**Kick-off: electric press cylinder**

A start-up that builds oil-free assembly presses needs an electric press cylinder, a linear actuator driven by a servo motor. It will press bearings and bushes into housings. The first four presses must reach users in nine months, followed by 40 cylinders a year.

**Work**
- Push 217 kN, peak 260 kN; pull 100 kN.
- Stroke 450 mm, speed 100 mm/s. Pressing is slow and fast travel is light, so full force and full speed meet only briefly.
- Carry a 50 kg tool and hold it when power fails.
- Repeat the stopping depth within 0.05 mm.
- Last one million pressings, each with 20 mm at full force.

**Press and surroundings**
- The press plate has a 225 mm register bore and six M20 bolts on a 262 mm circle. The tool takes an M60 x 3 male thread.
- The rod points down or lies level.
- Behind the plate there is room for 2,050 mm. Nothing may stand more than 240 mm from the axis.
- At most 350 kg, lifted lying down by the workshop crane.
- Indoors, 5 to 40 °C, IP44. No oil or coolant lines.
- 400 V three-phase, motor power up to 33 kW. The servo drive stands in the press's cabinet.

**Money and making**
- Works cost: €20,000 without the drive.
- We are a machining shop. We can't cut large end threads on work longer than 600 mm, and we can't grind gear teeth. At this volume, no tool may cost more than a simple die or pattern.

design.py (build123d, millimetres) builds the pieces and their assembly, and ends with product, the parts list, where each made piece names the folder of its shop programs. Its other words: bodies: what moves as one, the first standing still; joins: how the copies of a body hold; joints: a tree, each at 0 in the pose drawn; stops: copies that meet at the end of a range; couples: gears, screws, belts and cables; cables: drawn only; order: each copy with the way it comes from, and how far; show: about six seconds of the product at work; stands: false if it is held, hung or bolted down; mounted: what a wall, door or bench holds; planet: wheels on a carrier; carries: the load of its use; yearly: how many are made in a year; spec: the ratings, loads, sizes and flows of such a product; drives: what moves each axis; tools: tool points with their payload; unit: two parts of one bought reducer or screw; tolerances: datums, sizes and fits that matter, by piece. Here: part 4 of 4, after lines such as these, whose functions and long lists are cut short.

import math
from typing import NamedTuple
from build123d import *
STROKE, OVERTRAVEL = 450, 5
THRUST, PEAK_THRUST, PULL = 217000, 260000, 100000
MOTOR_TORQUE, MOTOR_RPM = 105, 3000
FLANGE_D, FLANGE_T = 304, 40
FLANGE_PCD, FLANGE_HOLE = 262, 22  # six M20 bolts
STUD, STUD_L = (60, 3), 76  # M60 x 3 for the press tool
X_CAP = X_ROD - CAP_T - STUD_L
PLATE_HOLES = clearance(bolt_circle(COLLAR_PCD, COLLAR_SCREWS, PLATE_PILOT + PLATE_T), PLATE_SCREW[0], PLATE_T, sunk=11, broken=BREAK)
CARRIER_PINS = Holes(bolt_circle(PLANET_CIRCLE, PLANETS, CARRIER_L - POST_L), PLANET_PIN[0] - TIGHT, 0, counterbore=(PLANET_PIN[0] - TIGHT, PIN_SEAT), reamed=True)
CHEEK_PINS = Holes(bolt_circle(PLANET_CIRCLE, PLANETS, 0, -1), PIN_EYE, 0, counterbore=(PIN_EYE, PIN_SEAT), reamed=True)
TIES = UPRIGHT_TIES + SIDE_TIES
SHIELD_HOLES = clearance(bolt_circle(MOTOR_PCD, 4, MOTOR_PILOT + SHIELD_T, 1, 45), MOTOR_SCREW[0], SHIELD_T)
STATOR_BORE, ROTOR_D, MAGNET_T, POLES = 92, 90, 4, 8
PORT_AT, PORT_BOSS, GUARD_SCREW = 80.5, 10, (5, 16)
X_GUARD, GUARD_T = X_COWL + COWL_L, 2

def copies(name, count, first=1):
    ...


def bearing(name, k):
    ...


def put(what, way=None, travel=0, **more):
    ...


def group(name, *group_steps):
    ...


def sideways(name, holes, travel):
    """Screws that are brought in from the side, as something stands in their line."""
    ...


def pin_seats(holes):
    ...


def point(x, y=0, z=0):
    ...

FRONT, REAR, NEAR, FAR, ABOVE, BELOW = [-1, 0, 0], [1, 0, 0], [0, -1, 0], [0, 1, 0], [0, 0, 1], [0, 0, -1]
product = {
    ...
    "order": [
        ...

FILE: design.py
        group("gearbox", put("Gearbox nose-1"), put(copies("Dowel", 2, 3), REAR, 20), put(copies("Dowel", 2, 5), FRONT, 25),
              put("Ring gear-1", REAR, 20), put("@carrier", REAR, 140), put("Gearbox seal-1", FRONT, 55),
              put("Gearbox cover-1", REAR, 40), put(copies("Gearbox screw", 4), REAR, 110),
              put("@input", REAR, 90), put(copies("Adapter screw", 4), REAR, 90),
              put("Rear plate-1", FRONT, 55), put(copies("Nose screw", 4), FRONT, 70),
              put(copies("Drive key", 2, 3), FRONT, 45), put("Coupling hub-2", FRONT, 45), put("End washer-2", FRONT, 30), put("End screw-2", FRONT, 50)),
        put("@gearbox", REAR, 50), *sideways("Plate screw", PLATE_HOLES, 50),

        group("cowl", put("Cowl-1"), put("Cowl face-1", FRONT, 10)),
        *[group(f"duct {k}", put(f"Cable duct-{k}"), put(f"Duct O-ring-{k}", BELOW, 8), put(f"Duct O-ring-{k + 2}", ABOVE, 8)) for k in (1, 2)],
        group("end cover", put("End cover-1"), put("Earth lug-1", FRONT, 20), put("Lock washer-1", FRONT, 20), put("Earth screw-1", FRONT, 25)),
        group("fan", put("Fan guard-1"), put(["Fan frame-1", "Fan rotor-1"], FRONT, 10), put(copies("Fan screw", 4), REAR, 20),
              put(["Fan nut-1", "Fan nut-2"], path=[[-8, 0, 0], [0, 0, 30]]), put(["Fan nut-3", "Fan nut-4"], path=[[-8, 0, 0], [0, 0, -30]])),
        group("box", put("Terminal box-1"), put("Fan cable gland-1", ABOVE, 100), put("Power entry plug-1", FRONT, 25), put("Plug nut-1", path=[[12, 0, 0], [0, 0, 90]]), put(["Spare entry plug-1", "Signal connector-1"], FRONT, 20),
              put(["Terminal board-1", "Terminal studs-1"], ABOVE, 95), put(copies("Terminal screw", 2), ABOVE, 100),
              put(["Strip housing-1", "Strip tubes-1", "Strip clamping screws-1"], ABOVE, 95), put(copies("Strip screw", 2), ABOVE, 100),
              put("Earth lug-2", ABOVE, 95), put("Lock washer-2", ABOVE, 95), put("Earth screw-2", ABOVE, 100)),
        group("motor", put("Motor frame-1"), put("Stator pin-1", FAR, 25), put("Stator pin-2", NEAR, 25),
              put(["Stator stack-1", "Stator winding-1", "Rotor-1", *copies("Rotor magnet", POLES)], FRONT, 550), put("Stator pin-3", ABOVE, 25),
              put(bearing("Bearing 6208", 3), FRONT, 95), put("Motor flange-1", FRONT, 95), put(copies("Tie screw", len(TIES)), FRONT, 100), put("Motor seal-1", FRONT, 70),
              put("@cowl", REAR, 390), put("@duct 1", ABOVE, 30),  # the winding's leads stay inside until now, and are passed up the duct from the open rear
              put(bearing("Bearing 6206", 1), REAR, 190), put("Wave washer-1", REAR, 180), put("Rear shield-1", REAR, 190), put(copies("Shield screw", 4), REAR, 200),
              put("Brake key-1", path=[[0, 10, 0], [160, 0, 0]]), put(["Brake body-1", "Brake armature-1", "Brake disc-1"], REAR, 170), put(copies("Brake screw", 3), REAR, 180),
              put("Brake circlip-1", REAR, 130), put(["Encoder case-1", "Encoder shaft-1"], REAR, 100), put("Encoder screw-1", REAR, 100), put(copies("Strap screw", 2), REAR, 110),
              put("Brake housing-1", REAR, 170), put("@duct 2", ABOVE, 30),  # so are the leads of brake, encoder and earth
              put("@end cover", REAR, 90), put(copies("End cover screw", 4), REAR, 200), put("@fan", REAR, 50), put(copies("Guard screw", 4), REAR, 25),
              put("@box", ABOVE, 50), put(copies("Box screw", 4), ABOVE, 130), put("Lid gasket-1", ABOVE, 10), put("Box lid-1", ABOVE, 15), put(copies("Lid screw", 4), ABOVE, 25)),
        put("@motor", REAR, 70), *sideways("Motor screw", SHIELD_HOLES, 45), put("Access plug-1", FAR, 40),
    ],
    "show": [{"move": {"stroke": STROKE - 50, "fan": 1440}, "seconds": 2.2}, {"move": {"stroke": STROKE, "fan": 2160}, "seconds": 1.3}, {"move": {"stroke": 0, "fan": 3600}, "seconds": 2.5}],
    "carries": [{"on": ["Rod cap-1"], "newtons": THRUST, "way": REAR}],
    "tolerances": {"Planet carrier": pin_seats(CARRIER_PINS), "Carrier cheek": pin_seats(CHEEK_PINS)},
    "stands": False,
    "mounted": ["Front flange-1"],
    "spec": {
        "grams": 270000,
        "size": [X_GUARD + GUARD_T + GUARD_SCREW[0] - X_CAP, FLANGE_D, None],
        "mates": [["Front flange-1", f"PCD {FLANGE_PCD}"], ["Rod cap-1", f"M{STUD[0]}x{STUD[1]}"]],
        "work": [{"drive": "motor", "by": "motor", "out": "stroke", "travel": STROKE, "newtons": THRUST, "rated": 1000 * MOTOR_TORQUE}],
        "loads": [{"on": "Rod cap-1", "newtons": PEAK_THRUST, "way": REAR, "at": point(X_CAP)}, {"on": "Rod cap-1", "newtons": PULL, "way": FRONT, "at": point(X_CAP)}],
        "volts": 400,
        "watts": round(MOTOR_TORQUE * MOTOR_RPM * math.pi / 30, -3),
        "ip": 44,
    },
}
